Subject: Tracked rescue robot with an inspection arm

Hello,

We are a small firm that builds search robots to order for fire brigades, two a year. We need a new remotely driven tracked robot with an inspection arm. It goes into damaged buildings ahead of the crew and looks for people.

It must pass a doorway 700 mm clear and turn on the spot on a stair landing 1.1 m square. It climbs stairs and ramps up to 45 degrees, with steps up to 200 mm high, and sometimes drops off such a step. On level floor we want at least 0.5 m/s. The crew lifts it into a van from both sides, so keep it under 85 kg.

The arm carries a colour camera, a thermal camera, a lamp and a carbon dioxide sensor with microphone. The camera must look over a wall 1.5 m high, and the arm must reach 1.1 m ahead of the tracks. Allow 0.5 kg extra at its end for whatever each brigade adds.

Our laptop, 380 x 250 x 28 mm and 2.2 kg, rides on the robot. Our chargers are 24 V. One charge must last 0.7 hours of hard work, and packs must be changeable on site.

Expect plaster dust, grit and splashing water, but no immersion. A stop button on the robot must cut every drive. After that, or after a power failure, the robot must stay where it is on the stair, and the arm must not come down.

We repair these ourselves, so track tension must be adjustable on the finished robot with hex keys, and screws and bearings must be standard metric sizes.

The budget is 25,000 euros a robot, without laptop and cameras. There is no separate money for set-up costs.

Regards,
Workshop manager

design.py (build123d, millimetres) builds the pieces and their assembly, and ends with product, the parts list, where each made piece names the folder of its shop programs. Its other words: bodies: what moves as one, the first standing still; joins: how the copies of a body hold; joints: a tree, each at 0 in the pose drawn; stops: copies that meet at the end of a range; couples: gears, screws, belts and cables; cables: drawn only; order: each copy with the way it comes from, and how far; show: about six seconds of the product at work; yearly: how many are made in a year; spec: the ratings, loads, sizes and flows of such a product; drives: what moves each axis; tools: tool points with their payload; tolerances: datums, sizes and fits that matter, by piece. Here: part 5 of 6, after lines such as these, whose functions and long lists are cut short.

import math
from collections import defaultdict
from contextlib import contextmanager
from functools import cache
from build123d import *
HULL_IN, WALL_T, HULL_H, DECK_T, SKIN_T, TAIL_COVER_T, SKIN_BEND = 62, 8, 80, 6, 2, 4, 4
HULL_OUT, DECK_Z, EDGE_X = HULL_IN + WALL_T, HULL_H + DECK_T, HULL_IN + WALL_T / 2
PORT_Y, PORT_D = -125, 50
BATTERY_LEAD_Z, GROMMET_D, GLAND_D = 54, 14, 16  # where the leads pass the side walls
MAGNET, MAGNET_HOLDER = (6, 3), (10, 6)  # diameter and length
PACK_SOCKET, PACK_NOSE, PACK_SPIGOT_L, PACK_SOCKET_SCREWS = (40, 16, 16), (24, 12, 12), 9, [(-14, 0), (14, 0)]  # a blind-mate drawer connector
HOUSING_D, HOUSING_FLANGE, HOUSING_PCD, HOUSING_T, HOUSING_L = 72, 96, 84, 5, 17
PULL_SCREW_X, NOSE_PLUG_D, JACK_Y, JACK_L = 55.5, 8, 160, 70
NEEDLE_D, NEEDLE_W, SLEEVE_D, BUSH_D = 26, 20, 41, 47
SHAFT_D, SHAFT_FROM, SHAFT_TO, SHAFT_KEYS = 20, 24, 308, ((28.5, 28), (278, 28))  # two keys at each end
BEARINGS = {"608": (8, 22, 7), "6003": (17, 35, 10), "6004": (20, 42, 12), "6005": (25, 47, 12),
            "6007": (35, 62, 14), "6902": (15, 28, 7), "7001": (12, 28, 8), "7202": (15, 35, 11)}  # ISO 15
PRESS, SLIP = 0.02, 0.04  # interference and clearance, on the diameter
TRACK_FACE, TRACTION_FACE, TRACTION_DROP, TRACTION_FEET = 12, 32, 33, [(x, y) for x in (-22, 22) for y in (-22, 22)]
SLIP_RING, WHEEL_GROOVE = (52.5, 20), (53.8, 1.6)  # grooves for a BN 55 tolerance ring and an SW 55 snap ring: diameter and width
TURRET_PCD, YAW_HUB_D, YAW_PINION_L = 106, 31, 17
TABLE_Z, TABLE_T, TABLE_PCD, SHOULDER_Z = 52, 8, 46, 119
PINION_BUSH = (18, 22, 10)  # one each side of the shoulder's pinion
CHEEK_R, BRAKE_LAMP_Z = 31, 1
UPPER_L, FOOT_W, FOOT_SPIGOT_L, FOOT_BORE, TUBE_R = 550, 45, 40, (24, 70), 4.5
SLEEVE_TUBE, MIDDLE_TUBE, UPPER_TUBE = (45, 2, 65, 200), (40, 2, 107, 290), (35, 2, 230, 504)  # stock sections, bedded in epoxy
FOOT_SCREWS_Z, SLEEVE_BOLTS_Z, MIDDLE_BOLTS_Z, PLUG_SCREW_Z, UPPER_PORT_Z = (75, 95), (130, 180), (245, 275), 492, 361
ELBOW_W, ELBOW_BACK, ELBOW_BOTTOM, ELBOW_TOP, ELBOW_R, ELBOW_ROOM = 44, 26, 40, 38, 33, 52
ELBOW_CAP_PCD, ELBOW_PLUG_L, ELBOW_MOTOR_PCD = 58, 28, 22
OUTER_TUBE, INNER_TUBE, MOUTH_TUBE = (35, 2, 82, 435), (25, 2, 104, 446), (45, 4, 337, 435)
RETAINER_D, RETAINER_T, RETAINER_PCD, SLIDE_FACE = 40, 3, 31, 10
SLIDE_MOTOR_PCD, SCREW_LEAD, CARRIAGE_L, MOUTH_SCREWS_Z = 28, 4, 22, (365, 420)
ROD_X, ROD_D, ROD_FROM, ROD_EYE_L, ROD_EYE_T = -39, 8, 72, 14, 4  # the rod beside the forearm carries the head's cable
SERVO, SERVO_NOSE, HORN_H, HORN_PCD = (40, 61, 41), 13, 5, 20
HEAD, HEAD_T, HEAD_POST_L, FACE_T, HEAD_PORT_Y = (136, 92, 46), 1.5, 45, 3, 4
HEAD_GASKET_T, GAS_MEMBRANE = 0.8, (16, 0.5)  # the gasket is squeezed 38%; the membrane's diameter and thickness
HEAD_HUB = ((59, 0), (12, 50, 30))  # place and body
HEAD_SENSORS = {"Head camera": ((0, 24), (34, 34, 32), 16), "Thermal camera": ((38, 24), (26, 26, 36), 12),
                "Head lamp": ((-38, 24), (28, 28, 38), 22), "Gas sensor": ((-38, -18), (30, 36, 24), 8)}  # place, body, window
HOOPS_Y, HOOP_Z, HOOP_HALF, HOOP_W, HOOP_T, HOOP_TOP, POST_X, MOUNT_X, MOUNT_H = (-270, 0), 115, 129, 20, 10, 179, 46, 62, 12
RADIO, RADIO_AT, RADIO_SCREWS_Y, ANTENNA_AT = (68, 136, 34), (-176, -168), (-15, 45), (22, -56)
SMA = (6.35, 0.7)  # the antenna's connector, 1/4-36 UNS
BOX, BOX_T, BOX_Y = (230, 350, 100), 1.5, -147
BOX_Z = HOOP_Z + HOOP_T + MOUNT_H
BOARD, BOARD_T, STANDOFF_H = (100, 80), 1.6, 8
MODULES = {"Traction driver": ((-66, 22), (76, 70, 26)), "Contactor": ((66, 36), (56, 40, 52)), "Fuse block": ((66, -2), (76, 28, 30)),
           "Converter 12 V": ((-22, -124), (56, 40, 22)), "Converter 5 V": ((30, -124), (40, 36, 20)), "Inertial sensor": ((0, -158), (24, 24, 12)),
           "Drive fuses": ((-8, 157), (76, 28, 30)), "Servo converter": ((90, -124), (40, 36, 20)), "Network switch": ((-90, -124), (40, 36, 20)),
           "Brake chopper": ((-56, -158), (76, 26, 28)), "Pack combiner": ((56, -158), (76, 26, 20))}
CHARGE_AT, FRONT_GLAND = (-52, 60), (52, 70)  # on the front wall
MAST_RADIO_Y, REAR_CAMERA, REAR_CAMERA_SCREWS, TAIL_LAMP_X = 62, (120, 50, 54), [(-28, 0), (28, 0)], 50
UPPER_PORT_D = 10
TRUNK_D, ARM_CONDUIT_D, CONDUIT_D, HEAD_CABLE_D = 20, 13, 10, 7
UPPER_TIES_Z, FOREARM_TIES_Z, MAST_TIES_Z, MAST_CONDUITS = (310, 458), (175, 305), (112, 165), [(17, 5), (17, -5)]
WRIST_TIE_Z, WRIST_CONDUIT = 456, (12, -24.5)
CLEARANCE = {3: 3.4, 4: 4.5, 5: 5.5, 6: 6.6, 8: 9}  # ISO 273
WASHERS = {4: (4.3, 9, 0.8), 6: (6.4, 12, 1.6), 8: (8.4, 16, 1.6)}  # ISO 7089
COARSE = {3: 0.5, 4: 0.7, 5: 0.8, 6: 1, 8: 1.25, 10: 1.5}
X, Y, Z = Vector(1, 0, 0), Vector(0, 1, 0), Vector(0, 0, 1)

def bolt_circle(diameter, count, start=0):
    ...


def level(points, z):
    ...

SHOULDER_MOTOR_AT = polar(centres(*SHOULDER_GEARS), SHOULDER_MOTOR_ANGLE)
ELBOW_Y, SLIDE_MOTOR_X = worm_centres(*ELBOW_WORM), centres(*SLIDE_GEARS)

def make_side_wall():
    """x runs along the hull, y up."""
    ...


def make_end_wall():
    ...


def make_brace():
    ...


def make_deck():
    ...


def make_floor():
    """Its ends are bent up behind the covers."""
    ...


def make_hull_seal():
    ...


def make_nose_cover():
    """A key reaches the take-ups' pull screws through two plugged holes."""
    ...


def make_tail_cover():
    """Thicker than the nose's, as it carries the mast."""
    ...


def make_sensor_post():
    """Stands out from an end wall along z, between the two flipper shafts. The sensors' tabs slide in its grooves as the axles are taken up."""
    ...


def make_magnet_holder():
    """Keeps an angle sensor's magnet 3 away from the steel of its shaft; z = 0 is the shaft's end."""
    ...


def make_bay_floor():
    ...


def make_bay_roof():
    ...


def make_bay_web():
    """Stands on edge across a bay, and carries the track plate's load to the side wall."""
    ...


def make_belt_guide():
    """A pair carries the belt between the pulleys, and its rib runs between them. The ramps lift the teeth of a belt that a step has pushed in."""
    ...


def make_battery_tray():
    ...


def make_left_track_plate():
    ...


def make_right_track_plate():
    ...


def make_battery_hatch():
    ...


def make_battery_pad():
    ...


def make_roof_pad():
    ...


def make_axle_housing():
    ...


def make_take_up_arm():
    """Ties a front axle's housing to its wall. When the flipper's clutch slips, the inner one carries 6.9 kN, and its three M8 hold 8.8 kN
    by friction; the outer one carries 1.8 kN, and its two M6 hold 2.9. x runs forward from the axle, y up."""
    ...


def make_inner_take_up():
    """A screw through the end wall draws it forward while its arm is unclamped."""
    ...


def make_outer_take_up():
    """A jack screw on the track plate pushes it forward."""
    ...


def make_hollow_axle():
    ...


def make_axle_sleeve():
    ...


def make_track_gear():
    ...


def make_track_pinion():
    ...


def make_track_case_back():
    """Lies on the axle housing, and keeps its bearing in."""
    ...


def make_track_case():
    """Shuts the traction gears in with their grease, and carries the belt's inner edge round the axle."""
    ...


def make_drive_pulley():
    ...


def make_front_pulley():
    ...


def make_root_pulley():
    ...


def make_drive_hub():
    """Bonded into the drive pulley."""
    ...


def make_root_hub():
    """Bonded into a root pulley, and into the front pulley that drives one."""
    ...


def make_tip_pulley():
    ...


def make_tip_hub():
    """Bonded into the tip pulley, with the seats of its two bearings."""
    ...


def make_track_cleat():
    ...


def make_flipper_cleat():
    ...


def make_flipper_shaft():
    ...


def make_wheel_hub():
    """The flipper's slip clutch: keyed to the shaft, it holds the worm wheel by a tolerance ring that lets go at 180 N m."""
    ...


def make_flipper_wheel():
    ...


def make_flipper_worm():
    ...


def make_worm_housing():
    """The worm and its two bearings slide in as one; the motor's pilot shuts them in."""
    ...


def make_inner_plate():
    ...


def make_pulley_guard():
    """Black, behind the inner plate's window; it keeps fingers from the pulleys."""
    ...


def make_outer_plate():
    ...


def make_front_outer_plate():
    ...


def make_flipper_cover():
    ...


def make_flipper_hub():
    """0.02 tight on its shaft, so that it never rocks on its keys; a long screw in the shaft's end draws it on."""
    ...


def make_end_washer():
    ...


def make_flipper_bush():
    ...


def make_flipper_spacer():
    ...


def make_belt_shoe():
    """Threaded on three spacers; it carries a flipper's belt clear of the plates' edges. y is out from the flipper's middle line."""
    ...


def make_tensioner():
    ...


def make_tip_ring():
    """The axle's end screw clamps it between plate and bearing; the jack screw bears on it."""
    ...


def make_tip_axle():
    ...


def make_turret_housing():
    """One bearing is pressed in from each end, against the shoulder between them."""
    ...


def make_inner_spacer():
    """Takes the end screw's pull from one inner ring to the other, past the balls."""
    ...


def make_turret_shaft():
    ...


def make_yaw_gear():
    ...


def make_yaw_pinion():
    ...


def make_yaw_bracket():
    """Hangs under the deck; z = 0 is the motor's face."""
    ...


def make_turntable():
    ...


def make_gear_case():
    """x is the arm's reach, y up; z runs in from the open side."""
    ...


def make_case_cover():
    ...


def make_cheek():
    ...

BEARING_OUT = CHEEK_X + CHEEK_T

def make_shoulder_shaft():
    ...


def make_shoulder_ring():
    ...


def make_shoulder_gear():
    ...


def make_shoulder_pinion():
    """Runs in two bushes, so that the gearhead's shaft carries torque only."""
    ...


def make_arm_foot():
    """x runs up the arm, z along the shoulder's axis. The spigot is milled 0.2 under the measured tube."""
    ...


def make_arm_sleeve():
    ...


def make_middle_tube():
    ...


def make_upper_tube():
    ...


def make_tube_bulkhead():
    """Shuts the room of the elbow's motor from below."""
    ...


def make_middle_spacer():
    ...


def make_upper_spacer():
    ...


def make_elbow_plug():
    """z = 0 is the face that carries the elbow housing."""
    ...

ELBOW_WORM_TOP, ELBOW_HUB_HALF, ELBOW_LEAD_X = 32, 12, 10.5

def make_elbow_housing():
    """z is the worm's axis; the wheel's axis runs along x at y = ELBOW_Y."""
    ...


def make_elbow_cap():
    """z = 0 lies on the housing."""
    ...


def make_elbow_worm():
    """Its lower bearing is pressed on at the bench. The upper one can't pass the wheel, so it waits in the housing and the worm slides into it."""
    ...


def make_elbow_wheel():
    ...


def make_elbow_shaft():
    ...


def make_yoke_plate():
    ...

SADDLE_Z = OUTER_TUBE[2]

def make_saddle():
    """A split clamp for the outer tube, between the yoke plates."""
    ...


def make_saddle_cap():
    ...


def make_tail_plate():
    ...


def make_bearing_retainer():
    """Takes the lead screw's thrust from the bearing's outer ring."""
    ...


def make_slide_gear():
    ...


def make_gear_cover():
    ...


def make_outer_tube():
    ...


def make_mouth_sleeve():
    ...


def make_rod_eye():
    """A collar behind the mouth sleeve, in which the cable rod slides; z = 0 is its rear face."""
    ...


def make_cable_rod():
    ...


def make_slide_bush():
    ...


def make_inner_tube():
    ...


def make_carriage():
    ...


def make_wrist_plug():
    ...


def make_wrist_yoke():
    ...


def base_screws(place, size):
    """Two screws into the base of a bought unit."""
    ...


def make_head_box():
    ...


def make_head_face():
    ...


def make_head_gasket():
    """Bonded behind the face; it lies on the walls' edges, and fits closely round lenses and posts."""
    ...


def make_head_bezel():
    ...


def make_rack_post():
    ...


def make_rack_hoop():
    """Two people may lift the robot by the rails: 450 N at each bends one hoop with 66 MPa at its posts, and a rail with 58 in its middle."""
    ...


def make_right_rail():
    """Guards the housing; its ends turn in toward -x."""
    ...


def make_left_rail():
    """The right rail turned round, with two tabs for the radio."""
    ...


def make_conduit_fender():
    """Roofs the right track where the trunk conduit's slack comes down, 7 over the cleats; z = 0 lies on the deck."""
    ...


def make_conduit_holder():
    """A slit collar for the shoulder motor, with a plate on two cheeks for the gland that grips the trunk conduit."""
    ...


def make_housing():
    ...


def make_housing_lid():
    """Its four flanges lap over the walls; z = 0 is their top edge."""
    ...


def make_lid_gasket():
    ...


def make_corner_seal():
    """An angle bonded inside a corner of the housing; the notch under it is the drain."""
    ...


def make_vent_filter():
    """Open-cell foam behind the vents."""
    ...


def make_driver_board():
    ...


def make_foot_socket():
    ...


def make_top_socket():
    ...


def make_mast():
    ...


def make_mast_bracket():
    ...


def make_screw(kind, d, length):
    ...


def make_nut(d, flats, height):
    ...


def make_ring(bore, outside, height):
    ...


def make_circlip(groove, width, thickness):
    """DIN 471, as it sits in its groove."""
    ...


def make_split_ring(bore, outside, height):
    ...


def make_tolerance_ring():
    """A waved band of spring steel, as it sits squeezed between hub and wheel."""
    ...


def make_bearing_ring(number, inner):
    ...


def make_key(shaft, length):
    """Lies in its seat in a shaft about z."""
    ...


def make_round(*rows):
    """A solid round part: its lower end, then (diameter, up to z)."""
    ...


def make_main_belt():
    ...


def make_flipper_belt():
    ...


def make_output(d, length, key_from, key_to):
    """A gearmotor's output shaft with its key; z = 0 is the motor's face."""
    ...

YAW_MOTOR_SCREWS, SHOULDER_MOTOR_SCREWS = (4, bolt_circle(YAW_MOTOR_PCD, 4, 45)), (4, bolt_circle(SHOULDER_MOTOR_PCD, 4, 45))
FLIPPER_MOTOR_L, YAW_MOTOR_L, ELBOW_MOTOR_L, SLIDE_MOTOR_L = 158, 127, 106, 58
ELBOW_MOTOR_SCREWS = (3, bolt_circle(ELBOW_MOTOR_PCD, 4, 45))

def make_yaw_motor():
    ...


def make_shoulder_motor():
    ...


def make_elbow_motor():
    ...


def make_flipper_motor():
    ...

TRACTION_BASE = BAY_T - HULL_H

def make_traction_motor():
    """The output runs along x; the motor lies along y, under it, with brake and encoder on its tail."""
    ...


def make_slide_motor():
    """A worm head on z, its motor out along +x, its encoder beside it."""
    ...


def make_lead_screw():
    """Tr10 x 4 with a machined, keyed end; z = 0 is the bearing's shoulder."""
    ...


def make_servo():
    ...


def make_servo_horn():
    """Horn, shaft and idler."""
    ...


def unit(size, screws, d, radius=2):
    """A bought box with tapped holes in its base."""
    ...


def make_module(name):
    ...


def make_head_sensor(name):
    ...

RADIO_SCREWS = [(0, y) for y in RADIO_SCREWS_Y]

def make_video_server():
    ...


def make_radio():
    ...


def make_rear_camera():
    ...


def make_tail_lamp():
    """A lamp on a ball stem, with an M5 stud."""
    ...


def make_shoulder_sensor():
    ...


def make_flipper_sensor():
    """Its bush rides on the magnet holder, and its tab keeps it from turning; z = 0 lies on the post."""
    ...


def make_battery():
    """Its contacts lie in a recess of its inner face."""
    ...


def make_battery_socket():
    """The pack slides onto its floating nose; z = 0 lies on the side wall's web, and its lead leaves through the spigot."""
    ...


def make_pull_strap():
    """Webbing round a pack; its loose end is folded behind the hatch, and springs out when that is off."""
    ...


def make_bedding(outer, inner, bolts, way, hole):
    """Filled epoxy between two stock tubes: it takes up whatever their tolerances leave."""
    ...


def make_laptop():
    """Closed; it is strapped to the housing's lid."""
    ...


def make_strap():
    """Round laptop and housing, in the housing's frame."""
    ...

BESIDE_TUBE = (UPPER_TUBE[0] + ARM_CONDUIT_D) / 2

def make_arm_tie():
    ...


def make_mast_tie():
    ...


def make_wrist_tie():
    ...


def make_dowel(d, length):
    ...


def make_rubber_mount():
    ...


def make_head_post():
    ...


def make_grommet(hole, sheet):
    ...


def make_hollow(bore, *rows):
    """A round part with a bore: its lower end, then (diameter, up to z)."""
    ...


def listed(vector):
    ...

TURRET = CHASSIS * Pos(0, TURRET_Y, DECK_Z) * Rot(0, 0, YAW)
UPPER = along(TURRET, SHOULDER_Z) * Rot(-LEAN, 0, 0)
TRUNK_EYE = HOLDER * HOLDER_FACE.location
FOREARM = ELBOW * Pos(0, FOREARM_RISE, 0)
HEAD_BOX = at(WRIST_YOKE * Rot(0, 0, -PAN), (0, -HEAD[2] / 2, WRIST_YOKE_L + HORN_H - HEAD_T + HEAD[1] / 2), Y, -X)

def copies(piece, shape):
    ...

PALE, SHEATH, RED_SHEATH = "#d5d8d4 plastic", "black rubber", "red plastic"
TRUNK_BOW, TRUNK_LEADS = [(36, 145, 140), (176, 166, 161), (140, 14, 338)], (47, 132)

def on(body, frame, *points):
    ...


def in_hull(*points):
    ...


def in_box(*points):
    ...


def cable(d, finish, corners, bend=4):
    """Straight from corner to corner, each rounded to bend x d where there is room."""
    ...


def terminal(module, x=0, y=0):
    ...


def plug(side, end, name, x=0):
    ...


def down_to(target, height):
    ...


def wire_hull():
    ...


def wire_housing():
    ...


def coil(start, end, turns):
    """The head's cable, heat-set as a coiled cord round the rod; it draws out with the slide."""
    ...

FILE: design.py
def wire_arm():
    x, z = FRONT_GLAND
    front = BOX[1] / 2
    ends = [(5, plug(1, 1, "motor A")), (4, plug(1, 1, "motor B")), (4, plug(-1, 1, "motor B")), (2.5, plug(1, 1, "sensor A")), (2.5, plug(1, 1, "sensor B")),
            (2.5, plug(1, 1, "brake")), (2.5, plug(-1, 1, "sensor B"))]
    for (d, target), (dx, dz) in zip(ends, bolt_circle(12, 7)):
        cable(d, SHEATH, in_box((x + dx, front, z + dz), (x + dx, front - 18, z + dz)) + down_to(target, z + dz), 3.1)
    stripped = (x, front - 60, z)
    cable(HEAD_CABLE_D, PALE, in_box((x, front, z), stripped))
    for d, target in ((2, terminal("Converter 12 V", 0, -12)), (3, terminal("Servo converter", 0, -10)), (2.5, terminal("Network switch", 10, -8)),
                      (2, terminal("Traction driver", -25, 18))):  # hub, servos, network, and the RS-485 bus
        cable(d, SHEATH, in_box(stripped, (x, front - 76, z)) + down_to(target, z))
    # 540 are free between the glands, for the yaw's whole range; the slack comes down on the fender
    cable(TRUNK_D, PALE, in_box((x, front, z), (x, front + TRUNK_LEADS[0], z)) + in_hull(*TRUNK_BOW) + on("yaw", TRUNK_EYE, (0, 0, TRUNK_LEADS[1]), (0, 0, -8)), 3.1)

    def from_trunk(x, y, run):
        return on("yaw", TRUNK_EYE, (x, y, -8), (x, y, -run))

    y, motor_top = SHOULDER_MOTOR_AT[0], SHOULDER_Z + SHOULDER_MOTOR_AT[1] + 17.5
    cable(5, SHEATH, from_trunk(-4, -4, 44) + on("yaw", TURRET, (58, y - 4, motor_top)), 3.1)
    cable(2.5, SHEATH, from_trunk(5, -5, 46) + on("yaw", TURRET, (BEARING_OUT + 10, -19, SHOULDER_Z + 4)))
    lamp = (-CHEEK_R - 2, SHOULDER_Z + BRAKE_LAMP_Z)
    cable(2, SHEATH, on("yaw", TURRET, (54, y, motor_top), (54, y, lamp[1]), (48, *lamp), (BEARING_OUT - 2, *lamp)))  # across the shoulder's brake: it lights while that is off
    beside, foot, tied = BESIDE_TUBE, (SLEEVE_TUBE[0] + ARM_CONDUIT_D) / 2 + 0.5, (UPPER_TUBE[0] / 2 + 2, 8.5)
    cable(4, SHEATH, from_trunk(6, 0, 34) + on("yaw", TURRET, (84, 74, 196)) + on("shoulder", UPPER, (foot, 14, 160), (foot - 3, 11, 210), (beside, 11, 292), (*tied, UPPER_TIES_Z[0] - 6), (*tied, 320),
          (beside + 9, 6, UPPER_PORT_Z - 26), (beside + 9, 0, UPPER_PORT_Z), (0, 0, UPPER_PORT_Z), (0, 0, UPPER_L - ELBOW_BOTTOM - ELBOW_PLUG_L - ELBOW_MOTOR_L)), 3.1)
    cable(2, SHEATH, on("shoulder", UPPER, (beside - 2, 4, UPPER_TIES_Z[1] + 5), (beside - 2, 12, UPPER_TIES_Z[1] + 16), (ELBOW_LEAD_X + 8, ELBOW_Y, 488), (ELBOW_LEAD_X, ELBOW_Y, 500), (ELBOW_LEAD_X, ELBOW_Y, UPPER_L - 20)))
    port = (-HEAD[0] / 2, HEAD_PORT_Y, HEAD[2] / 2)
    last_tie = FOREARM_TIES_Z[1] - 20
    cable(ARM_CONDUIT_D, PALE, from_trunk(-1, 3, 72) + on("yaw", TURRET, (70, 80, 200))  # this bow pays out the shoulder's swing
          + on("shoulder", UPPER, (foot + 2, 0, 160), (foot, 0, 210), (beside + 4, 0, UPPER_TIES_Z[0] - 28), (beside, 0, UPPER_TIES_Z[0] - 6), (beside, 0, UPPER_TIES_Z[0] + 12),
               (beside + 4, -15, UPPER_PORT_Z), (beside, 0, UPPER_TIES_Z[1] - 20), (beside, 0, UPPER_TIES_Z[1] + 8), (beside + 6, 0, 514), (122, -10, 535), (120, -10, 612))
          + on("elbow", FOREARM, (-48, -22, 46), (-38, -17, 125), (-beside, 0, FOREARM_TIES_Z[0] - 12), (-beside, 0, last_tie)), 3.1)
    # The coil beside the mouth sleeve pays out the slide's travel
    first, last = coil(MOUTH_TUBE[2] + 5, INNER_TUBE[3] - 5, 13)
    cable(HEAD_CABLE_D, PALE, on("elbow", FOREARM, (-beside, 0, last_tie), (-beside, 0, FOREARM_TIES_Z[1] + 2), (ROD_X + 3, -17, first[2] - 20), first), 3.1)
    branch = (*WRIST_CONDUIT, WRIST_TIE_Z + 3)
    cable(HEAD_CABLE_D, PALE, on("slide", FOREARM, last, (-24, -28, last[2] - 8), (WRIST_CONDUIT[0], -28, last[2] - 14), branch), 3.2)
    cable(HEAD_CABLE_D, PALE, on("slide", FOREARM, branch, (*WRIST_CONDUIT, WRIST_TIE_Z + 20))
          + on("pan", HEAD_BOX, (-84, -72, 4), (-162, -42, 14), (-140, 40, port[2]), (port[0] - 22, *port[1:]), (port[0] + 4, *port[1:])), 3.2)  # this loop pays out tilt and pan
    cable(4, SHEATH, on("elbow", FOREARM, (-20, -3, 190), (-20, -3, 172), (-22, -25, 162), (SLIDE_MOTOR_X, -25, 162), (SLIDE_MOTOR_X, 0, 162), (SLIDE_MOTOR_X, 0, SADDLE_Z + SLIDE_MOTOR_L)), 3.1)
    inside, hub = port[0] + 4, HEAD_HUB[0][0] - HEAD_HUB[1][0] / 2
    cable(3, SHEATH, on("pan", HEAD_BOX, (inside, HEAD_PORT_Y, port[2]), (hub, HEAD_PORT_Y, port[2])))
    for k, ((cx, cy), size, _) in enumerate(HEAD_SENSORS.values()):
        edge, z = cy - math.copysign(size[1] / 2, cy), 8 + 3 * k
        cable(2.5, SHEATH, on("pan", HEAD_BOX, (hub, HEAD_PORT_Y, z), (cx + 8, HEAD_PORT_Y, z), (cx, edge, z)))
    cable(3, SHEATH, on("slide", FOREARM, branch, (32, *branch[1:]), (32, 8, 462), (SERVO[2] / 2, 8, 462)))  # supply and bus of the tilt servo
    cable(3, PALE, on("slide", FOREARM, (SERVO[2] / 2, -8, 468), (36, -8, 468), (36, -30, 490))  # and on to the pan servo, inside the loop
          + on("pan", HEAD_BOX, (-86, -56, 14), (-142, -34, 20), (-124, 22, port[2] + 4), (port[0] - 18, HEAD_PORT_Y, port[2] + 4), (14, HEAD_PORT_Y, port[2] + 4), (26, HEAD_T + SERVO[2] - HEAD[1] / 2, port[2] + 4)))


wire_hull()
wire_housing()
wire_arm()

if __name__ == "__main__":
    assembly = Compound(children=[
        *copies("Side wall", make_side_wall()),  # Side wall
        *copies("End wall", make_end_wall()),  # End wall
        *copies("Brace", make_brace()),  # Brace
        *copies("Bay web", make_bay_web()),  # Bay web
        *copies("Axle housing", make_axle_housing()),  # Axle housing
        *copies("Inner take-up", make_inner_take_up()),  # Inner take-up
        *copies("Outer take-up", make_outer_take_up()),  # Outer take-up
        *copies("Take-up arm", make_take_up_arm()),  # Take-up arm
        *copies("Hollow axle", make_hollow_axle()),  # Hollow axle
        *copies("Flipper shaft", make_flipper_shaft()),  # Flipper shaft
        *copies("Wheel hub", make_wheel_hub()),  # Wheel hub
        *copies("Magnet holder", make_magnet_holder()),  # Magnet holder
        *copies("Sensor post", make_sensor_post()),  # Sensor post
        *copies("Worm housing", make_worm_housing()),  # Worm housing
        *copies("Flipper worm", make_flipper_worm()),  # Flipper worm
        *copies("Bay floor", make_bay_floor()),  # Bay floor
        *copies("Track pinion", make_track_pinion()),  # Track pinion
        *copies("Belt guide", make_belt_guide()),  # Belt guide
        *copies("Bay roof", make_bay_roof()),  # Bay roof
        *copies("Roof pad", make_roof_pad()),  # Roof pad
        *copies("Battery tray", make_battery_tray()),  # Battery tray
        *copies("Track gear", make_track_gear()),  # Track gear
        *copies("Track case back", make_track_case_back()),  # Track case back
        *copies("Track case", make_track_case()),  # Track case
        *copies("Drive pulley", make_drive_pulley()),  # Drive pulley
        *copies("Drive hub", make_drive_hub()),  # Drive hub
        *copies("Front pulley", make_front_pulley()),  # Front pulley
        *copies("Left track plate", make_left_track_plate()),  # Left track plate
        *copies("Right track plate", make_right_track_plate()),  # Right track plate
        *copies("Battery hatch", make_battery_hatch()),  # Battery hatch
        *copies("Battery pad", make_battery_pad()),  # Battery pad
        *copies("Track cleat", make_track_cleat()),  # Track cleat
        *copies("Axle sleeve", make_axle_sleeve()),  # Axle sleeve
        *copies("Rear inner plate", make_inner_plate()),  # Rear inner plate
        *copies("Flipper bush", make_flipper_bush()),  # Flipper bush
        *copies("Pulley guard", make_pulley_guard()),  # Pulley guard
        *copies("Flipper spacer", make_flipper_spacer()),  # Flipper spacer
        *copies("Belt shoe", make_belt_shoe()),  # Belt shoe
        *copies("Tensioner", make_tensioner()),  # Tensioner
        *copies("Tip axle", make_tip_axle()),  # Tip axle
        *copies("Tip hub", make_tip_hub()),  # Tip hub
        *copies("Tip pulley", make_tip_pulley()),  # Tip pulley
        *copies("Tip ring", make_tip_ring()),  # Tip ring
        *copies("Root hub", make_root_hub()),  # Root hub
        *copies("Root pulley", make_root_pulley()),  # Root pulley
        *copies("Rear outer plate", make_outer_plate()),  # Rear outer plate
        *copies("Flipper hub", make_flipper_hub()),  # Flipper hub
        *copies("End washer", make_end_washer()),  # End washer
        *copies("Flipper cleat", make_flipper_cleat()),  # Flipper cleat
        *copies("Front inner plate", make_inner_plate()),  # Front inner plate
        *copies("Front outer plate", make_front_outer_plate()),  # Front outer plate
        *copies("Flipper cover", make_flipper_cover()),  # Flipper cover
        *copies("Deck", make_deck()),  # Deck
        *copies("Turret housing", make_turret_housing()),  # Turret housing
        *copies("Inner spacer", make_inner_spacer()),  # Inner spacer
        *copies("Shoulder shaft", make_shoulder_shaft()),  # Shoulder shaft
        *copies("Arm foot", make_arm_foot()),  # Arm foot
        *copies("Shoulder ring", make_shoulder_ring()),  # Shoulder ring
        *copies("Gear case", make_gear_case()),  # Gear case
        *copies("Cheek", make_cheek()),  # Cheek
        *copies("Shoulder pinion", make_shoulder_pinion()),  # Shoulder pinion
        *copies("Shoulder gear", make_shoulder_gear()),  # Shoulder gear
        *copies("Case cover", make_case_cover()),  # Case cover
        *copies("Conduit holder", make_conduit_holder()),  # Conduit holder
        *copies("Turret shaft", make_turret_shaft()),  # Turret shaft
        *copies("Turntable", make_turntable()),  # Turntable
        *copies("Yaw gear", make_yaw_gear()),  # Yaw gear
        *copies("Yaw bracket", make_yaw_bracket()),  # Yaw bracket
        *copies("Yaw pinion", make_yaw_pinion()),  # Yaw pinion
        *copies("Floor", make_floor()),  # Floor
        *copies("Hull seal", make_hull_seal()),  # Hull seal
        *copies("Conduit fender", make_conduit_fender()),  # Conduit fender
        *copies("Rack post", make_rack_post()),  # Rack post
        *copies("Left rail", make_left_rail()),  # Left rail
        *copies("Rack hoop", make_rack_hoop()),  # Rack hoop
        *copies("Right rail", make_right_rail()),  # Right rail
        *copies("Housing", make_housing()),  # Housing
        *copies("Driver board", make_driver_board()),  # Driver board
        *copies("Housing lid", make_housing_lid()),  # Housing lid
        *copies("Lid gasket", make_lid_gasket()),  # Lid gasket
        *copies("Corner seal", make_corner_seal()),  # Corner seal
        *copies("Vent filter", make_vent_filter()),  # Vent filter
        *copies("Nose cover", make_nose_cover()),  # Nose cover
        *copies("Tail cover", make_tail_cover()),  # Tail cover

        *copies("Foot socket", make_foot_socket()),  # Foot socket
        *copies("Mast", make_mast()),  # Mast
        *copies("Mast bracket", make_mast_bracket()),  # Mast bracket
        *copies("Top socket", make_top_socket()),  # Top socket
        *copies("Arm sleeve", make_arm_sleeve()),  # Arm sleeve
        *copies("Middle tube", make_middle_tube()),  # Middle tube
        *copies("Middle spacer", make_middle_spacer()),  # Middle spacer
        *copies("Elbow housing", make_elbow_housing()),  # Elbow housing
        *copies("Elbow worm", make_elbow_worm()),  # Elbow worm
        *copies("Elbow plug", make_elbow_plug()),  # Elbow plug
        *copies("Elbow shaft", make_elbow_shaft()),  # Elbow shaft
        *copies("Elbow cap", make_elbow_cap()),  # Elbow cap
        *copies("Upper tube", make_upper_tube()),  # Upper tube
        *copies("Tube bulkhead", make_tube_bulkhead()),  # Tube bulkhead
        *copies("Upper spacer", make_upper_spacer()),  # Upper spacer
        *copies("Yoke plate", make_yoke_plate()),  # Yoke plate
        *copies("Saddle", make_saddle()),  # Saddle
        *copies("Outer tube", make_outer_tube()),  # Outer tube
        *copies("Saddle cap", make_saddle_cap()),  # Saddle cap
        *copies("Tail plate", make_tail_plate()),  # Tail plate
        *copies("Bearing retainer", make_bearing_retainer()),  # Bearing retainer
        *copies("Carriage", make_carriage()),  # Carriage
        *copies("Inner tube", make_inner_tube()),  # Inner tube
        *copies("Slide gear", make_slide_gear()),  # Slide gear
        *copies("Gear cover", make_gear_cover()),  # Gear cover
        *copies("Mouth sleeve", make_mouth_sleeve()),  # Mouth sleeve
        *copies("Rod eye", make_rod_eye()),  # Rod eye
        *copies("Cable rod", make_cable_rod()),  # Cable rod
        *copies("Slide bush", make_slide_bush()),  # Slide bush
        *copies("Wrist plug", make_wrist_plug()),  # Wrist plug
        *copies("Head box", make_head_box()),  # Head box
        *copies("Wrist yoke", make_wrist_yoke()),  # Wrist yoke
        *copies("Head face", make_head_face()),  # Head face
        *copies("Head gasket", make_head_gasket()),  # Head gasket
        *copies("Head bezel", make_head_bezel()),  # Head bezel
        *copies("Needle bearing", make_ring(SHAFT_D + 0.02, NEEDLE_D, NEEDLE_W)),  # Needle bearing
        *copies("Sensor magnet", make_round(0, MAGNET)),  # Sensor magnet
        *copies("Thrust washer", make_ring(SHAFT_D + 0.2, 34, 2)),  # Thrust washer
        *copies("Circlip 20", make_circlip(19, 2.6, 1.2)),  # Circlip 20
        *copies("Flipper sensor", make_flipper_sensor()),  # Flipper sensor
        *copies("Flipper motor", make_flipper_motor()),  # Flipper motor
        *copies("Flipper motor shaft", make_output(8, 33, 4.5, 29.5)),  # Flipper motor shaft
        *copies("Flipper wheel", make_flipper_wheel()),  # Flipper wheel
        *copies("Tolerance ring", make_tolerance_ring()),  # Tolerance ring
        *copies("Snap ring", make_split_ring(WHEEL_GROOVE[0], WHEEL_GROOVE[0] + 4.6, 1.5)),  # Snap ring
        *copies("Traction motor", make_traction_motor()),  # Traction motor
        *copies("Traction motor shaft", make_output(15, 25, 2, 22)),  # Traction motor shaft
        *copies("Battery", make_battery()),  # Battery
        *copies("Battery socket", make_battery_socket()),  # Battery socket
        *copies("Pull strap", make_pull_strap()),  # Pull strap
        *copies("Main belt", make_main_belt()),  # Main belt
        *copies("Circlip 35", make_circlip(33, 3.9, 1.5)),  # Circlip 35
        *copies("Circlip 72", make_circlip(HOUSING_D - 3, 6.8, 2.5)),  # Circlip 72
        *copies("Jack screw", make_screw("Set", 5, JACK_L)),  # Jack screw
        *copies("Flipper belt", make_flipper_belt()),  # Flipper belt
        *copies("Pinion bush", make_ring(PINION_BUSH[0], PINION_BUSH[1] + 2 * PRESS, PINION_BUSH[2])),  # Pinion bush
        *copies("Shoulder motor", make_shoulder_motor()),  # Shoulder motor
        *copies("Shoulder motor shaft", make_output(10, 25, 4.5, 24.5)),  # Shoulder motor shaft
        *copies("Blanking plug", make_round(0, (PINION_BUSH[0] + 0.6, 2.5))),  # Blanking plug
        *copies("Nose plug", make_round(-SKIN_T - 2, (NOSE_PLUG_D + 1.2, -SKIN_T), (NOSE_PLUG_D, 0), (NOSE_PLUG_D + 3, 1.5))),  # Nose plug
        *copies("Lock nut M3", make_nut(3, 5.5, 3.9)),  # Lock nut M3
        *copies("Shoulder sensor", make_shoulder_sensor()),  # Shoulder sensor
        *copies("Brake lamp", make_round(0, (10, 4), (8, 9), (5, 11))),  # Brake lamp
        *copies("Yaw sensor", make_ring(35.2, 54, 4)),  # Yaw sensor
        *copies("Yaw sensor rotor", make_ring(YAW_HUB_D + SLIP, 35, 4)),  # Yaw sensor rotor
        *copies("Yaw motor", make_yaw_motor()),  # Yaw motor
        *copies("Yaw motor shaft", make_output(12, 29, 12.5, 28.5)),  # Yaw motor shaft
        *copies("Radio", make_radio()),  # Radio
        *copies("Antenna", make_round(-6, (SMA[0], 0), (16, 5), (12, 14))),  # Antenna
        *copies("Rubber mount", make_rubber_mount()),  # Rubber mount
        *copies("Cable boot", make_hollow(PORT_D - 4, -DECK_T, (PORT_D, 0), (PORT_D + 8, BOX_Z - DECK_Z), (PORT_D, BOX_Z - DECK_Z + 4))),  # Cable boot
        *copies("Standoff", make_ring(3, 4.2, STANDOFF_H)),  # Standoff
        *copies("Clinch nut", make_hollow(4, -0.9, (5.4, 0), (7.9, 2))),  # Clinch nut
        *copies("Traction driver", make_module("Traction driver")),  # Traction driver
        *copies("Contactor", make_module("Contactor")),  # Contactor
        *copies("Fuse block", make_module("Fuse block")),  # Fuse block
        *copies("Converter 12 V", make_module("Converter 12 V")),  # Converter 12 V
        *copies("Converter 5 V", make_module("Converter 5 V")),  # Converter 5 V
        *copies("Inertial sensor", make_module("Inertial sensor")),  # Inertial sensor
        *copies("Drive fuses", make_module("Drive fuses")),  # Drive fuses
        *copies("Servo converter", make_module("Servo converter")),  # Servo converter
        *copies("Network switch", make_module("Network switch")),  # Network switch
        *copies("Brake chopper", make_module("Brake chopper")),  # Brake chopper
        *copies("Pack combiner", make_module("Pack combiner")),  # Pack combiner
        *copies("Stop button", make_round(-40, (20, -14), (22, 0), (29, 5), (14, 12), (32, 22))),  # Stop button
        *copies("Panel nut M22", make_nut(22, 27, 4)),  # Panel nut M22
        *copies("Power switch", make_round(-30, (14, -10), (16, 0), (19, 2), (13, 4))),  # Power switch
        *copies("Panel nut M16", make_nut(16, 20, 4)),  # Panel nut M16
        *copies("Signal lamp", make_round(-16, (6, -8), (8, 0), (10, 2), (6, 5))),  # Signal lamp
        *copies("Panel nut M8", make_nut(8, 11, 4)),  # Panel nut M8
        *copies("Large gland", make_hollow(20.2, -8, (25, 0), (32, 4), (30, 22))),  # Large gland
        *copies("Panel nut M25", make_nut(25, 30, 4)),  # Panel nut M25
        *copies("Gland", make_hollow(12.2, -8, (16, 0), (22, 4), (20, 20))),  # Gland
        *copies("Charge socket", make_round(-20, (14, -10), (16, 0), (22, 3), (20, 12))),  # Charge socket
        *copies("Laptop", make_laptop()),  # Laptop
        *copies("Strap", make_strap()),  # Strap
        *copies("Rear camera", make_rear_camera()),  # Rear camera
        *copies("Video server", make_video_server()),  # Video server
        *copies("Tail lamp", make_tail_lamp()),  # Tail lamp
        *copies("Mast tie", make_mast_tie()),  # Mast tie
        *copies("Lock nut M5", make_nut(5, 8, 6.2)),  # Lock nut M5
        *copies("Sleeve bedding", make_bedding(SLEEVE_TUBE, MIDDLE_TUBE, SLEEVE_BOLTS_Z, Y, CLEARANCE[5])),  # Sleeve bedding
        *copies("Middle bedding", make_bedding(MIDDLE_TUBE, UPPER_TUBE, MIDDLE_BOLTS_Z, Y, CLEARANCE[5])),  # Middle bedding
        *copies("Mouth bedding", make_bedding(MOUTH_TUBE, OUTER_TUBE, MOUTH_SCREWS_Z, X, 4.2)),  # Mouth bedding
        *copies("Washer M4", make_ring(*WASHERS[4])),  # Washer M4
        *copies("Washer M6", make_ring(*WASHERS[6])),  # Washer M6
        *copies("Washer M8", make_ring(*WASHERS[8])),  # Washer M8
        *copies("Elbow sensor", make_ring(30.2, 40, 4)),  # Elbow sensor
        *copies("Elbow sensor rotor", make_ring(26 + SLIP, 30, 4)),  # Elbow sensor rotor
        *copies("Elbow motor", make_elbow_motor()),  # Elbow motor
        *copies("Elbow motor shaft", make_output(6, 16, 4.5, 12.5)),  # Elbow motor shaft
        *copies("Elbow wheel", make_elbow_wheel()),  # Elbow wheel
        *copies("Shim 15", make_ring(15.1, 19, 1)),  # Shim 15
        *copies("Yoke washer", make_ring(5.3, 20, 2)),  # Yoke washer
        *copies("Arm tie", make_arm_tie()),  # Arm tie
        *copies("Small grommet", make_grommet(UPPER_PORT_D, UPPER_TUBE[1])),  # Small grommet
        *copies("Slide motor", make_slide_motor()),  # Slide motor
        *copies("Slide motor shaft", make_output(8, 24, 15, 23)),  # Slide motor shaft
        *copies("Lead screw", make_lead_screw()),  # Lead screw
        *copies("Lead screw nut", make_ring(10.1, 16, 20)),  # Lead screw nut
        *copies("Gear spacer", make_ring(8.1, 12, RETAINER_T + 1)),  # Gear spacer
        *copies("Circlip 8", make_circlip(7.6, 1.5, 0.8)),  # Circlip 8
        *copies("Servo", make_servo()),  # Servo
        *copies("Servo horn", make_servo_horn()),  # Servo horn
        *copies("Large grommet", make_grommet(GROMMET_D, HEAD_T)),  # Large grommet
        *copies("Head camera", make_head_sensor("Head camera")),  # Head camera
        *copies("Thermal camera", make_head_sensor("Thermal camera")),  # Thermal camera
        *copies("Head lamp", make_head_sensor("Head lamp")),  # Head lamp
        *copies("Gas sensor", make_head_sensor("Gas sensor")),  # Gas sensor
        *copies("Gas membrane", make_round(0, GAS_MEMBRANE)),  # Gas membrane
        *copies("Head hub", unit(HEAD_HUB[1], base_screws((0, 0), HEAD_HUB[1]), 3)),  # Head hub
        *copies("Head post", make_head_post()),  # Head post
        *copies("Wrist tie", make_wrist_tie()),  # Wrist tie
        *copies("Bearing 7001 inner ring", make_bearing_ring("7001", True)),  # Bearing 7001 inner ring
        *copies("Bearing 7001 outer ring", make_bearing_ring("7001", False)),  # Bearing 7001 outer ring
        *copies("Bearing 6003 inner ring", make_bearing_ring("6003", True)),  # Bearing 6003 inner ring
        *copies("Bearing 6003 outer ring", make_bearing_ring("6003", False)),  # Bearing 6003 outer ring
        *copies("Bearing 6004 inner ring", make_bearing_ring("6004", True)),  # Bearing 6004 inner ring
        *copies("Bearing 6004 outer ring", make_bearing_ring("6004", False)),  # Bearing 6004 outer ring
        *copies("Bearing 6005 inner ring", make_bearing_ring("6005", True)),  # Bearing 6005 inner ring
        *copies("Bearing 6005 outer ring", make_bearing_ring("6005", False)),  # Bearing 6005 outer ring
        *copies("Bearing 6007 inner ring", make_bearing_ring("6007", True)),  # Bearing 6007 inner ring
        *copies("Bearing 6007 outer ring", make_bearing_ring("6007", False)),  # Bearing 6007 outer ring
        *copies("Bearing 608 inner ring", make_bearing_ring("608", True)),  # Bearing 608 inner ring
        *copies("Bearing 608 outer ring", make_bearing_ring("608", False)),  # Bearing 608 outer ring
        *copies("Bearing 7202 inner ring", make_bearing_ring("7202", True)),  # Bearing 7202 inner ring
        *copies("Bearing 7202 outer ring", make_bearing_ring("7202", False)),  # Bearing 7202 outer ring
        *copies("Bearing 6902 inner ring", make_bearing_ring("6902", True)),  # Bearing 6902 inner ring
        *copies("Bearing 6902 outer ring", make_bearing_ring("6902", False)),  # Bearing 6902 outer ring
        *copies("Button screw M3x12", make_screw("Button", 3, 12)),  # Button screw M3x12
        *copies("Button screw M3x6", make_screw("Button", 3, 6)),  # Button screw M3x6
        *copies("Button screw M3x8", make_screw("Button", 3, 8)),  # Button screw M3x8
        *copies("Button screw M4x10", make_screw("Button", 4, 10)),  # Button screw M4x10
        *copies("Button screw M4x12", make_screw("Button", 4, 12)),  # Button screw M4x12
        *copies("Button screw M4x16", make_screw("Button", 4, 16)),  # Button screw M4x16
        *copies("Button screw M4x20", make_screw("Button", 4, 20)),  # Button screw M4x20
        *copies("Button screw M4x25", make_screw("Button", 4, 25)),  # Button screw M4x25
        *copies("Button screw M4x6", make_screw("Button", 4, 6)),  # Button screw M4x6
        *copies("Button screw M4x8", make_screw("Button", 4, 8)),  # Button screw M4x8
        *copies("Button screw M5x12", make_screw("Button", 5, 12)),  # Button screw M5x12
        *copies("Button screw M5x16", make_screw("Button", 5, 16)),  # Button screw M5x16
        *copies("Button screw M5x20", make_screw("Button", 5, 20)),  # Button screw M5x20
        *copies("Button screw M5x50", make_screw("Button", 5, 50)),  # Button screw M5x50
        *copies("Button screw M5x55", make_screw("Button", 5, 55)),  # Button screw M5x55
        *copies("Button screw M5x8", make_screw("Button", 5, 8)),  # Button screw M5x8
        *copies("Button screw M6x12", make_screw("Button", 6, 12)),  # Button screw M6x12
        *copies("Button screw M6x16", make_screw("Button", 6, 16)),  # Button screw M6x16
        *copies("Button screw M8x16", make_screw("Button", 8, 16)),  # Button screw M8x16
        *copies("Cap screw M3x12", make_screw("Cap", 3, 12)),  # Cap screw M3x12
        *copies("Cap screw M3x20", make_screw("Cap", 3, 20)),  # Cap screw M3x20
        *copies("Cap screw M3x25", make_screw("Cap", 3, 25)),  # Cap screw M3x25
        *copies("Cap screw M3x6", make_screw("Cap", 3, 6)),  # Cap screw M3x6
        *copies("Cap screw M4x12", make_screw("Cap", 4, 12)),  # Cap screw M4x12
        *copies("Cap screw M4x14", make_screw("Cap", 4, 14)),  # Cap screw M4x14
        *copies("Cap screw M4x16", make_screw("Cap", 4, 16)),  # Cap screw M4x16
        *copies("Cap screw M5x10", make_screw("Cap", 5, 10)),  # Cap screw M5x10
        *copies("Cap screw M5x16", make_screw("Cap", 5, 16)),  # Cap screw M5x16
        *copies("Cap screw M5x35", make_screw("Cap", 5, 35)),  # Cap screw M5x35
        *copies("Cap screw M6x12", make_screw("Cap", 6, 12)),  # Cap screw M6x12
        *copies("Cap screw M6x16", make_screw("Cap", 6, 16)),  # Cap screw M6x16
        *copies("Cap screw M6x20", make_screw("Cap", 6, 20)),  # Cap screw M6x20
        *copies("Cap screw M6x50", make_screw("Cap", 6, 50)),  # Cap screw M6x50
        *copies("Cap screw M8x16", make_screw("Cap", 8, 16)),  # Cap screw M8x16
        *copies("Countersunk screw M3x16", make_screw("Countersunk", 3, 16)),  # Countersunk screw M3x16
        *copies("Countersunk screw M3x8", make_screw("Countersunk", 3, 8)),  # Countersunk screw M3x8
        *copies("Countersunk screw M4x12", make_screw("Countersunk", 4, 12)),  # Countersunk screw M4x12
        *copies("Countersunk screw M4x16", make_screw("Countersunk", 4, 16)),  # Countersunk screw M4x16
        *copies("Countersunk screw M5x16", make_screw("Countersunk", 5, 16)),  # Countersunk screw M5x16
        *copies("Countersunk screw M6x20", make_screw("Countersunk", 6, 20)),  # Countersunk screw M6x20
        *copies("Dowel 4x12", make_dowel(4, 12)),  # Dowel 4x12
        *copies("Dowel 6x16", make_dowel(6, 16)),  # Dowel 6x16
        *copies("Key 3x8", make_key(8, 8)),  # Key 3x8
        *copies("Key 5x20", make_key(15, 20)),  # Key 5x20
        *copies("Key 6x16", make_key(20, 16)),  # Key 6x16
        *copies("Key 6x18", make_key(20, 18)),  # Key 6x18
        *copies("Key 6x28", make_key(20, 28)),  # Key 6x28
        *copies("Key 6x36", make_key(20, 36)),  # Key 6x36
        *copies("Key 8x20", make_key(35, 20)),  # Key 8x20
        *copies("Key 8x80", make_key(35, 80)),  # Key 8x80
        *copies("Set screw M5x30", make_screw("Set", 5, 30)),  # Set screw M5x30
        *copies("Set screw M5x6", make_screw("Set", 5, 6)),  # Set screw M5x6
        *copies("Set screw M5x8", make_screw("Set", 5, 8)),  # Set screw M5x8
    ])

ALUMINIUM, SHEET, PROFILE = "aluminium 6061-T6", "aluminium 5052-H32", "aluminium 6063-T6"
STEEL, ALLOY_STEEL, STAINLESS, BRONZE = "steel C45", "alloy steel 42CrMo4", "stainless steel 304", "phosphor bronze"
BEARING_STEEL, HARD_ALUMINIUM, ACETAL, NYLON = "bearing steel 100Cr6", "aluminium 7075-T6", "acetal (POM)", "PA12"
BARE, OILED, RUBBER, BLACK, WHITE = "aluminium", "blackened steel", "black rubber", "black plastic", "white plastic"
BLACK_PAINT, DARK_RED, HARD_COAT = "black paint", "#5a2426 paint", "#55585a aluminium"
TRACTION_MOTOR = "right-angle worm gear motor 24 V 350 W 3200 rpm 28:1, 75% efficient, with spring brake and encoder"
FLIPPER_MOTOR = "planetary gear motor 24 V 120 W 5000 rpm 40:1 with spring brake and encoder"
YAW_MOTOR = "planetary gear motor 24 V 40 W 4000 rpm 300:1 with 15 N m gearhead, spring brake and encoder"
SHOULDER_MOTOR = "planetary gear motor 24 V 60 W 3750 rpm 375:1 with brake and encoder"
ELBOW_MOTOR = "planetary gear motor 24 V 30 W 3500 rpm 35:1 with spring brake and encoder"
SLIDE_MOTOR = "right-angle worm gear motor 24 V 20 W 6750 rpm 15:1, self-locking, with spring brake and encoder"
BEARING_GRAMS = {"608": 12, "7001": 22, "6003": 39, "6004": 69, "6005": 80, "6007": 155, "7202": 45, "6902": 16}
LEAD_SCREW = "lead screw Tr10x4 with nut"
EPOXY = "aluminium-filled epoxy resin"
ELBOW_SENSOR, YAW_SENSOR = (f"hollow-shaft potentiometer 10k, bore {bore}, 340 degrees" for bore in (26, YAW_HUB_D))
BUS_SERVO = "RS-485 bus servo 12 V 6 N m, 360 degrees, with metal gears"


def made(folder, material, finish):
    return {"folder": folder, "material": material, "finish": finish}


def bought(name, finish, grams, threads=None, **words):
    return {"bought": name, "finish": finish, "grams": grams, **({"threads": threads} if threads else {}), **words}


def tapped(d, mouths, way, depth, pitch=None):
    return [{"male": False, "d": d, "pitch": pitch or COARSE[d], "from": listed(p), "to": listed(Vector(p) + way * depth)} for p in mouths]


def stud(d, pitch, start, end):
    return [{"male": True, "d": d, "pitch": pitch, "from": [0, 0, start], "to": [0, 0, end]}]


def screwed_unit(name, finish, grams, size):
    return bought(name, finish, grams, tapped(3, level(base_screws((0, 0), size), 0), Z, 8))


def panel_nut(d, pitch):
    return bought(f"panel nut M{d}x{pitch}", BLACK, 2, tapped(d, [(0, 0, 0)], Z, 4, pitch))


def bearing_ring(number, share):
    size = "x".join(map(str, BEARINGS[number]))
    name = f"sealed angular contact bearing {number}-2RS {size}" if number[0] == "7" else f"sealed ball bearing 6007-2RS {size}" if number == "6007" else f"BEARING {number}"
    return bought(name, "steel", round(share * BEARING_GRAMS[number]))


product = {
    "name": "Tracked rescue robot with inspection arm",
    "yearly": 2,
    "pieces": {
        "Side wall": made("side_wall", ALUMINIUM, BARE),
        "End wall": made("end_wall", ALUMINIUM, BARE),
        "Brace": made("brace", ALUMINIUM, BARE),
        "Bay web": made("bay_web", ALUMINIUM, BARE),
        "Axle housing": made("axle_housing", ALUMINIUM, BARE),
        "Inner take-up": made("inner_take_up", ALUMINIUM, BARE),
        "Outer take-up": made("outer_take_up", ALUMINIUM, BARE),
        "Take-up arm": made("take_up_arm", ALUMINIUM, BARE),
        "Hollow axle": made("hollow_axle", HARD_ALUMINIUM, BARE),
        "Flipper shaft": made("flipper_shaft", BEARING_STEEL, OILED),
        "Wheel hub": made("wheel_hub", HARD_ALUMINIUM, HARD_COAT),
        "Magnet holder": made("magnet_holder", ALUMINIUM, BARE),
        "Sensor post": made("sensor_post", ALUMINIUM, BARE),
        "Worm housing": made("worm_housing", ALUMINIUM, BARE),
        "Flipper worm": made("flipper_worm", ALLOY_STEEL, "steel"),
        "Bay floor": made("bay_floor", ALUMINIUM, BARE),
        "Track pinion": made("track_pinion", STEEL, OILED),
        "Belt guide": made("belt_guide", "HDPE", BLACK),
        "Bay roof": made("bay_roof", ALUMINIUM, BARE),
        "Roof pad": made("roof_pad", "foam", RUBBER),
        "Battery tray": made("battery_tray", SHEET, BARE),
        "Track gear": made("track_gear", HARD_ALUMINIUM, HARD_COAT),
        "Track case back": made("track_case_back", SHEET, BARE),
        "Track case": made("track_case", NYLON, BLACK),
        "Drive pulley": made("drive_pulley", NYLON, BLACK),
        "Drive hub": made("drive_hub", ALUMINIUM, BARE),
        "Front pulley": made("front_pulley", NYLON, BLACK),
        "Left track plate": made("left_track_plate", ALUMINIUM, BARE),
        "Right track plate": made("right_track_plate", ALUMINIUM, BARE),
        "Battery hatch": made("battery_hatch", SHEET, BARE),
        "Battery pad": made("battery_pad", "foam", RUBBER),
        "Track cleat": made("track_cleat", "TPU", RUBBER),
        "Axle sleeve": made("axle_sleeve", STEEL, OILED),
        "Rear inner plate": made("inner_plate", ALUMINIUM, BARE),
        "Flipper bush": made("flipper_bush", BRONZE, "bronze"),
        "Pulley guard": made("pulley_guard", "ABS", BLACK),
        "Flipper spacer": made("flipper_spacer", ALUMINIUM, BARE),
        "Belt shoe": made("belt_shoe", NYLON, BLACK),
        "Tensioner": made("tensioner", ALUMINIUM, BARE),
        "Tip axle": made("tip_axle", HARD_ALUMINIUM, BARE),
        "Tip hub": made("tip_hub", ALUMINIUM, BARE),
        "Tip pulley": made("tip_pulley", NYLON, BLACK),
        "Tip ring": made("tip_ring", ALUMINIUM, BARE),
        "Root hub": made("root_hub", ALUMINIUM, BARE),
        "Root pulley": made("root_pulley", NYLON, BLACK),
        "Rear outer plate": made("outer_plate", ALUMINIUM, BARE),
        "Flipper hub": made("flipper_hub", HARD_ALUMINIUM, BARE),
        "End washer": made("end_washer", STAINLESS, "stainless steel"),
        "Flipper cleat": made("flipper_cleat", "TPU", RUBBER),
        "Front inner plate": made("red_inner_plate", ALUMINIUM, DARK_RED),
        "Front outer plate": made("front_outer_plate", ALUMINIUM, BARE),
        "Flipper cover": made("flipper_cover", ACETAL, "#5a2426 plastic"),
        "Deck": made("deck", ALUMINIUM, BARE),
        "Turret housing": made("turret_housing", ALUMINIUM, BARE),
        "Inner spacer": made("inner_spacer", STEEL, OILED),
        "Shoulder shaft": made("shoulder_shaft", ALLOY_STEEL, OILED),
        "Arm foot": made("arm_foot", ALUMINIUM, BARE),
        "Shoulder ring": made("shoulder_ring", ALUMINIUM, BARE),
        "Gear case": made("gear_case", ALUMINIUM, BARE),
        "Cheek": made("cheek", ALUMINIUM, BARE),
        "Shoulder pinion": made("shoulder_pinion", ALLOY_STEEL, OILED),
        "Shoulder gear": made("shoulder_gear", ALLOY_STEEL, OILED),
        "Case cover": made("case_cover", ALUMINIUM, BARE),
        "Conduit holder": made("conduit_holder", NYLON, BLACK),
        "Turret shaft": made("turret_shaft", HARD_ALUMINIUM, BARE),
        "Turntable": made("turntable", ALUMINIUM, BARE),
        "Yaw gear": made("yaw_gear", HARD_ALUMINIUM, HARD_COAT),
        "Yaw bracket": made("yaw_bracket", ALUMINIUM, BARE),
        "Yaw pinion": made("yaw_pinion", STEEL, OILED),
        "Floor": made("floor", SHEET, BARE),
        "Hull seal": made("hull_seal", "foam", RUBBER),
        "Conduit fender": made("conduit_fender", SHEET, BLACK_PAINT),
        "Rack post": made("rack_post", ALUMINIUM, BARE),
        "Left rail": made("left_rail", ALUMINIUM, BARE),
        "Rack hoop": made("rack_hoop", SHEET, BARE),
        "Right rail": made("right_rail", ALUMINIUM, BARE),
        "Housing": made("housing", SHEET, BLACK_PAINT),
        "Driver board": made("driver_board", "FR4", "green plastic"),
        "Housing lid": made("housing_lid", SHEET, BLACK_PAINT),
        "Lid gasket": made("lid_gasket", "foam", RUBBER),
        "Corner seal": made("corner_seal", PROFILE, BARE),
        "Vent filter": made("vent_filter", "foam", RUBBER),
        "Nose cover": made("nose_cover", SHEET, BARE),
        "Tail cover": made("tail_cover", SHEET, BARE),
        "Foot socket": made("foot_socket", ALUMINIUM, BARE),
        "Mast": made("mast", PROFILE, BARE),
        "Mast bracket": made("mast_bracket", SHEET, BLACK_PAINT),
        "Top socket": made("top_socket", ALUMINIUM, BARE),
        "Arm sleeve": made("arm_sleeve", PROFILE, BARE),
        "Middle tube": made("middle_tube", PROFILE, BARE),
        "Middle spacer": made("middle_spacer", ALUMINIUM, BARE),
        "Elbow housing": made("elbow_housing", ALUMINIUM, BARE),
        "Elbow worm": made("elbow_worm", ALLOY_STEEL, "steel"),
        "Elbow plug": made("elbow_plug", ALUMINIUM, BARE),
        "Elbow shaft": made("elbow_shaft", ALLOY_STEEL, OILED),
        "Elbow cap": made("elbow_cap", ALUMINIUM, BARE),
        "Upper tube": made("upper_tube", PROFILE, BARE),
        "Tube bulkhead": made("tube_bulkhead", ALUMINIUM, BARE),
        "Upper spacer": made("upper_spacer", ALUMINIUM, BARE),
        "Yoke plate": made("yoke_plate", ALUMINIUM, BARE),
        "Saddle": made("saddle", ALUMINIUM, BARE),
        "Outer tube": made("outer_tube", PROFILE, BARE),
        "Saddle cap": made("saddle_cap", ALUMINIUM, BARE),
        "Tail plate": made("tail_plate", ALUMINIUM, BARE),
        "Bearing retainer": made("bearing_retainer", ALUMINIUM, BARE),
        "Carriage": made("carriage", NYLON, WHITE),
        "Inner tube": made("inner_tube", PROFILE, BARE),
        "Slide gear": made("slide_gear", ACETAL, WHITE),
        "Gear cover": made("gear_cover", NYLON, BLACK),
        "Mouth sleeve": made("mouth_sleeve", PROFILE, BARE),
        "Rod eye": made("rod_eye", NYLON, BLACK),
        "Cable rod": made("cable_rod", ALUMINIUM, BARE),
        "Slide bush": made("slide_bush", NYLON, WHITE),
        "Wrist plug": made("wrist_plug", ALUMINIUM, BARE),
        "Head box": made("head_box", SHEET, BLACK_PAINT),
        "Wrist yoke": made("wrist_yoke", SHEET, BARE),
        "Head face": made("head_face", "acrylic", BLACK),
        "Head gasket": made("head_gasket", "foam", RUBBER),
        "Head bezel": made("head_bezel", SHEET, BARE),
        "Needle bearing": bought("sealed needle bearing HK2020-2RS 20x26x20", "steel", 20),
        "Sensor magnet": bought("neodymium disc magnet N35 6x3, diametrically magnetised", "chrome", 0.6),
        "Thrust washer": bought("bronze thrust washer 20x34x2", "bronze", 10),
        "Circlip 20": bought("circlip DIN 471 20x1.2", OILED, 1.3, material="spring steel", flexible=True),
        "Flipper sensor": bought("magnetic angle sensor 5 V, with a bush for a 10 mm shaft and a torque tab", BLACK, 15),
        "Flipper motor": bought(FLIPPER_MOTOR, BLACK_PAINT, 910),
        "Flipper motor shaft": bought(FLIPPER_MOTOR, "steel", 18),
        "Flipper wheel": bought("throated worm wheel, module 2.5, 30 teeth, right hand, aluminium bronze CuAl10Ni, hubless, bore 55 H8", "bronze", 400),
        "Tolerance ring": bought("tolerance ring BN 55x20 for torque limiting, slips at 180 N m", "stainless steel", 14, material="spring steel", flexible=True),
        "Snap ring": bought("snap ring SW 55x1.5", OILED, 5, material="spring steel", flexible=True),
        "Traction motor": bought(TRACTION_MOTOR, BLACK_PAINT, 3350, tapped(6, level(TRACTION_FEET, TRACTION_BASE), Z, 14)),
        "Traction motor shaft": bought(TRACTION_MOTOR, "steel", 50),
        "Battery": bought("lithium battery pack 24 V 15 Ah with protection, 50 A fuse, thermistor and recessed blind-mate contacts", "blue plastic", 2400),
        "Battery socket": bought("floating blind-mate battery connector, 2 poles, 30 V 60 A, with lead", BLACK, 30, tapped(3, level(PACK_SOCKET_SCREWS, 0), Z, 8)),
        "Pull strap": bought("webbing pull strap 15 x 720", "#c0281e fabric", 10, material="fabric"),
        "Main belt": bought("timing belt 140 T10-1560, steel cord, centre rib, pinned joint", RUBBER, 900, material="TPU"),
        "Circlip 35": bought("circlip DIN 471 35x1.5", OILED, 4, material="spring steel", flexible=True),
        "Circlip 72": bought("circlip DIN 471 72x2.5", OILED, 22, material="spring steel", flexible=True),
        "Jack screw": bought(f"long grub screw M5x{JACK_L} with a hexagon socket and a flat point", OILED, 9, stud(5, 0.8, 0, -JACK_L)),
        "Flipper belt": bought("timing belt 75 T10-1050, steel cord, centre rib, pinned joint", RUBBER, 340, material="TPU"),
        "Pinion bush": bought("sintered bronze bush 18x22x10", "bronze", 9),
        "Shoulder motor": bought(SHOULDER_MOTOR, BLACK_PAINT, 780, tapped(4, level(SHOULDER_MOTOR_SCREWS[1], 0), -Z, 8)),
        "Shoulder motor shaft": bought(SHOULDER_MOTOR, "steel", 26),
        "Blanking plug": bought("rubber sealing cap for an 18 mm bore", RUBBER, 1, material="rubber NBR"),
        "Nose plug": bought("rubber blanking plug for an 8 mm hole", RUBBER, 0.5, material="rubber EPDM"),
        "Lock nut M3": {"bought": "ISO10511 M3"},
        "Shoulder sensor": bought("magnetic angle sensor 5 V, flanged", BLACK, 25),
        "Brake lamp": bought("stick-on LED lamp 10 mm, 24 V 10 mA, with leads", "#2a20e0 plastic", 2),
        "Yaw sensor": bought(YAW_SENSOR, BLACK, 7),
        "Yaw sensor rotor": bought(YAW_SENSOR, BLACK, 1),
        "Yaw motor": bought(YAW_MOTOR, BLACK_PAINT, 650, tapped(4, level(YAW_MOTOR_SCREWS[1], 0), -Z, 8)),
        "Yaw motor shaft": bought(YAW_MOTOR, "steel", 35),
        "Radio": bought("5 GHz radio 12 V 6 W", WHITE, 220, tapped(4, level(RADIO_SCREWS, 0), Z, 8) + tapped(SMA[0], level([ANTENNA_AT], RADIO[2]), -Z, 8, SMA[1])),
        "Antenna": bought("stub antenna 5 GHz with an SMA connector", BLACK, 6, stud(*SMA, 0, -6)),
        "Rubber mount": bought("rubber mount 20x12, M5 stud and thread", RUBBER, 12, stud(5, 0.8, 0, -6) + tapped(5, [(0, 0, MOUNT_H)], -Z, 7)),
        "Cable boot": bought("rubber cable boot 50 x 51", RUBBER, 45, material="rubber EPDM"),
        "Standoff": {"bought": "STANDOFF M3x8"},
        "Clinch nut": {"bought": "CLINCH M4"},
        "Traction driver": screwed_unit("two-channel motor driver 24 V 32 A with current limit and RS-485", BARE, 130, MODULES["Traction driver"][1]),
        "Contactor": screwed_unit("contactor 24 V 100 A with coil diode", BLACK, 200, MODULES["Contactor"][1]),
        "Fuse block": screwed_unit("fuse block 32 V: 80 A main, 10 A and 5 A branches, with minus bar", BLACK, 90, MODULES["Fuse block"][1]),
        "Converter 12 V": screwed_unit("DC-DC converter 24 V to 12 V 5 A", BARE, 90, MODULES["Converter 12 V"][1]),
        "Converter 5 V": screwed_unit("DC-DC converter 24 V to 5 V 2 A", BARE, 40, MODULES["Converter 5 V"][1]),
        "Inertial sensor": screwed_unit("inertial sensor 5 V, RS-485", BLACK, 15, MODULES["Inertial sensor"][1]),
        "Drive fuses": screwed_unit("fuse block 32 V: two 20 A and three 7.5 A, with minus bar", BLACK, 75, MODULES["Drive fuses"][1]),
        "Servo converter": screwed_unit("DC-DC converter 24 V to 12 V 8 A", BARE, 60, MODULES["Servo converter"][1]),
        "Network switch": screwed_unit("five-port network switch 12 V 1 W", BLACK, 30, MODULES["Network switch"][1]),
        "Brake chopper": screwed_unit("shunt regulator for a 24 V bus, clamps at 31 V, with a 3.3 ohm braking resistor in a finned case", BARE, 150, MODULES["Brake chopper"][1]),
        "Pack combiner": screwed_unit("dual ideal-diode battery combiner 24 V 2 x 60 A, with a fused 10 A charge input through two more diodes", BARE, 70, MODULES["Pack combiner"][1]),
        "Stop button": bought("latching stop button 22 mm, 24 V 6 A", "#c0281e plastic", 45, stud(22, 1.5, 0, -14)),
        "Panel nut M22": panel_nut(22, 1.5),
        "Power switch": bought("latching push switch 16 mm, 24 V 5 A", BLACK, 15, stud(16, 1.5, 0, -10)),
        "Panel nut M16": panel_nut(16, 1.5),
        "Signal lamp": bought("panel lamp 8 mm, 24 V", "#2a20e0 plastic", 4, stud(8, 0.75, 0, -8)),
        "Panel nut M8": panel_nut(8, 0.75),
        "Large gland": bought("conduit gland M25", BLACK, 14, stud(25, 1.5, 0, -8)),
        "Panel nut M25": panel_nut(25, 1.5),
        "Gland": bought("conduit gland M16", PALE, 6, stud(16, 1.5, 0, -8)),
        "Charge socket": bought("charging socket 16 mm with cap, 2 poles, 30 V 10 A", BLACK, 14, stud(16, 1.5, 0, -10)),
        "Laptop": bought("laptop computer 15.6 inch with its own battery", "#e4ecee plastic", 2200),
        "Strap": bought("hook-and-loop strap 25 x 1100", "#2a2a2c fabric", 25, material="fabric"),
        "Rear camera": bought("stereo camera 12 V 3 W", BLACK, 260, tapped(4, level(REAR_CAMERA_SCREWS, 0), Z, 8) + tapped(5, [(TAIL_LAMP_X, 0, 0)], Z, 8)),
        "Video server": bought("video server 12 V 4 W", WHITE, 200, tapped(4, level(RADIO_SCREWS, 0), Z, 8)),
        "Tail lamp": bought("LED work lamp 12 V 3 W on a stem", "chrome", 80, stud(5, 0.8, 0, -6)),
        "Mast tie": bought("cable tie 4.8 x 150", BLACK, 0.7, material="PA6", flexible=True),
        "Lock nut M5": {"bought": "ISO7040 M5"},
        "Sleeve bedding": bought(EPOXY, "grey plastic", 11, material="resin"),
        "Middle bedding": bought(EPOXY, "grey plastic", 7, material="resin"),
        "Mouth bedding": bought(EPOXY, "grey plastic", 18, material="resin"),
        "Washer M4": {"bought": "ISO7089 M4"},
        "Washer M6": {"bought": "ISO7089 M6"},
        "Washer M8": {"bought": "ISO7089 M8"},
        "Elbow sensor": bought(ELBOW_SENSOR, BLACK, 5),
        "Elbow sensor rotor": bought(ELBOW_SENSOR, BLACK, 1),
        "Elbow motor": bought(ELBOW_MOTOR, BLACK_PAINT, 290, tapped(3, level(ELBOW_MOTOR_SCREWS[1], 0), -Z, 8)),
        "Elbow motor shaft": bought(ELBOW_MOTOR, "steel", 6),
        "Elbow wheel": bought("throated worm wheel, module 1.5, 30 teeth, right hand, aluminium bronze CuAl10Ni, bore 15 with keyway", "bronze", 195),
        "Shim 15": bought("bearing shim 15x19x1", "steel", 1),
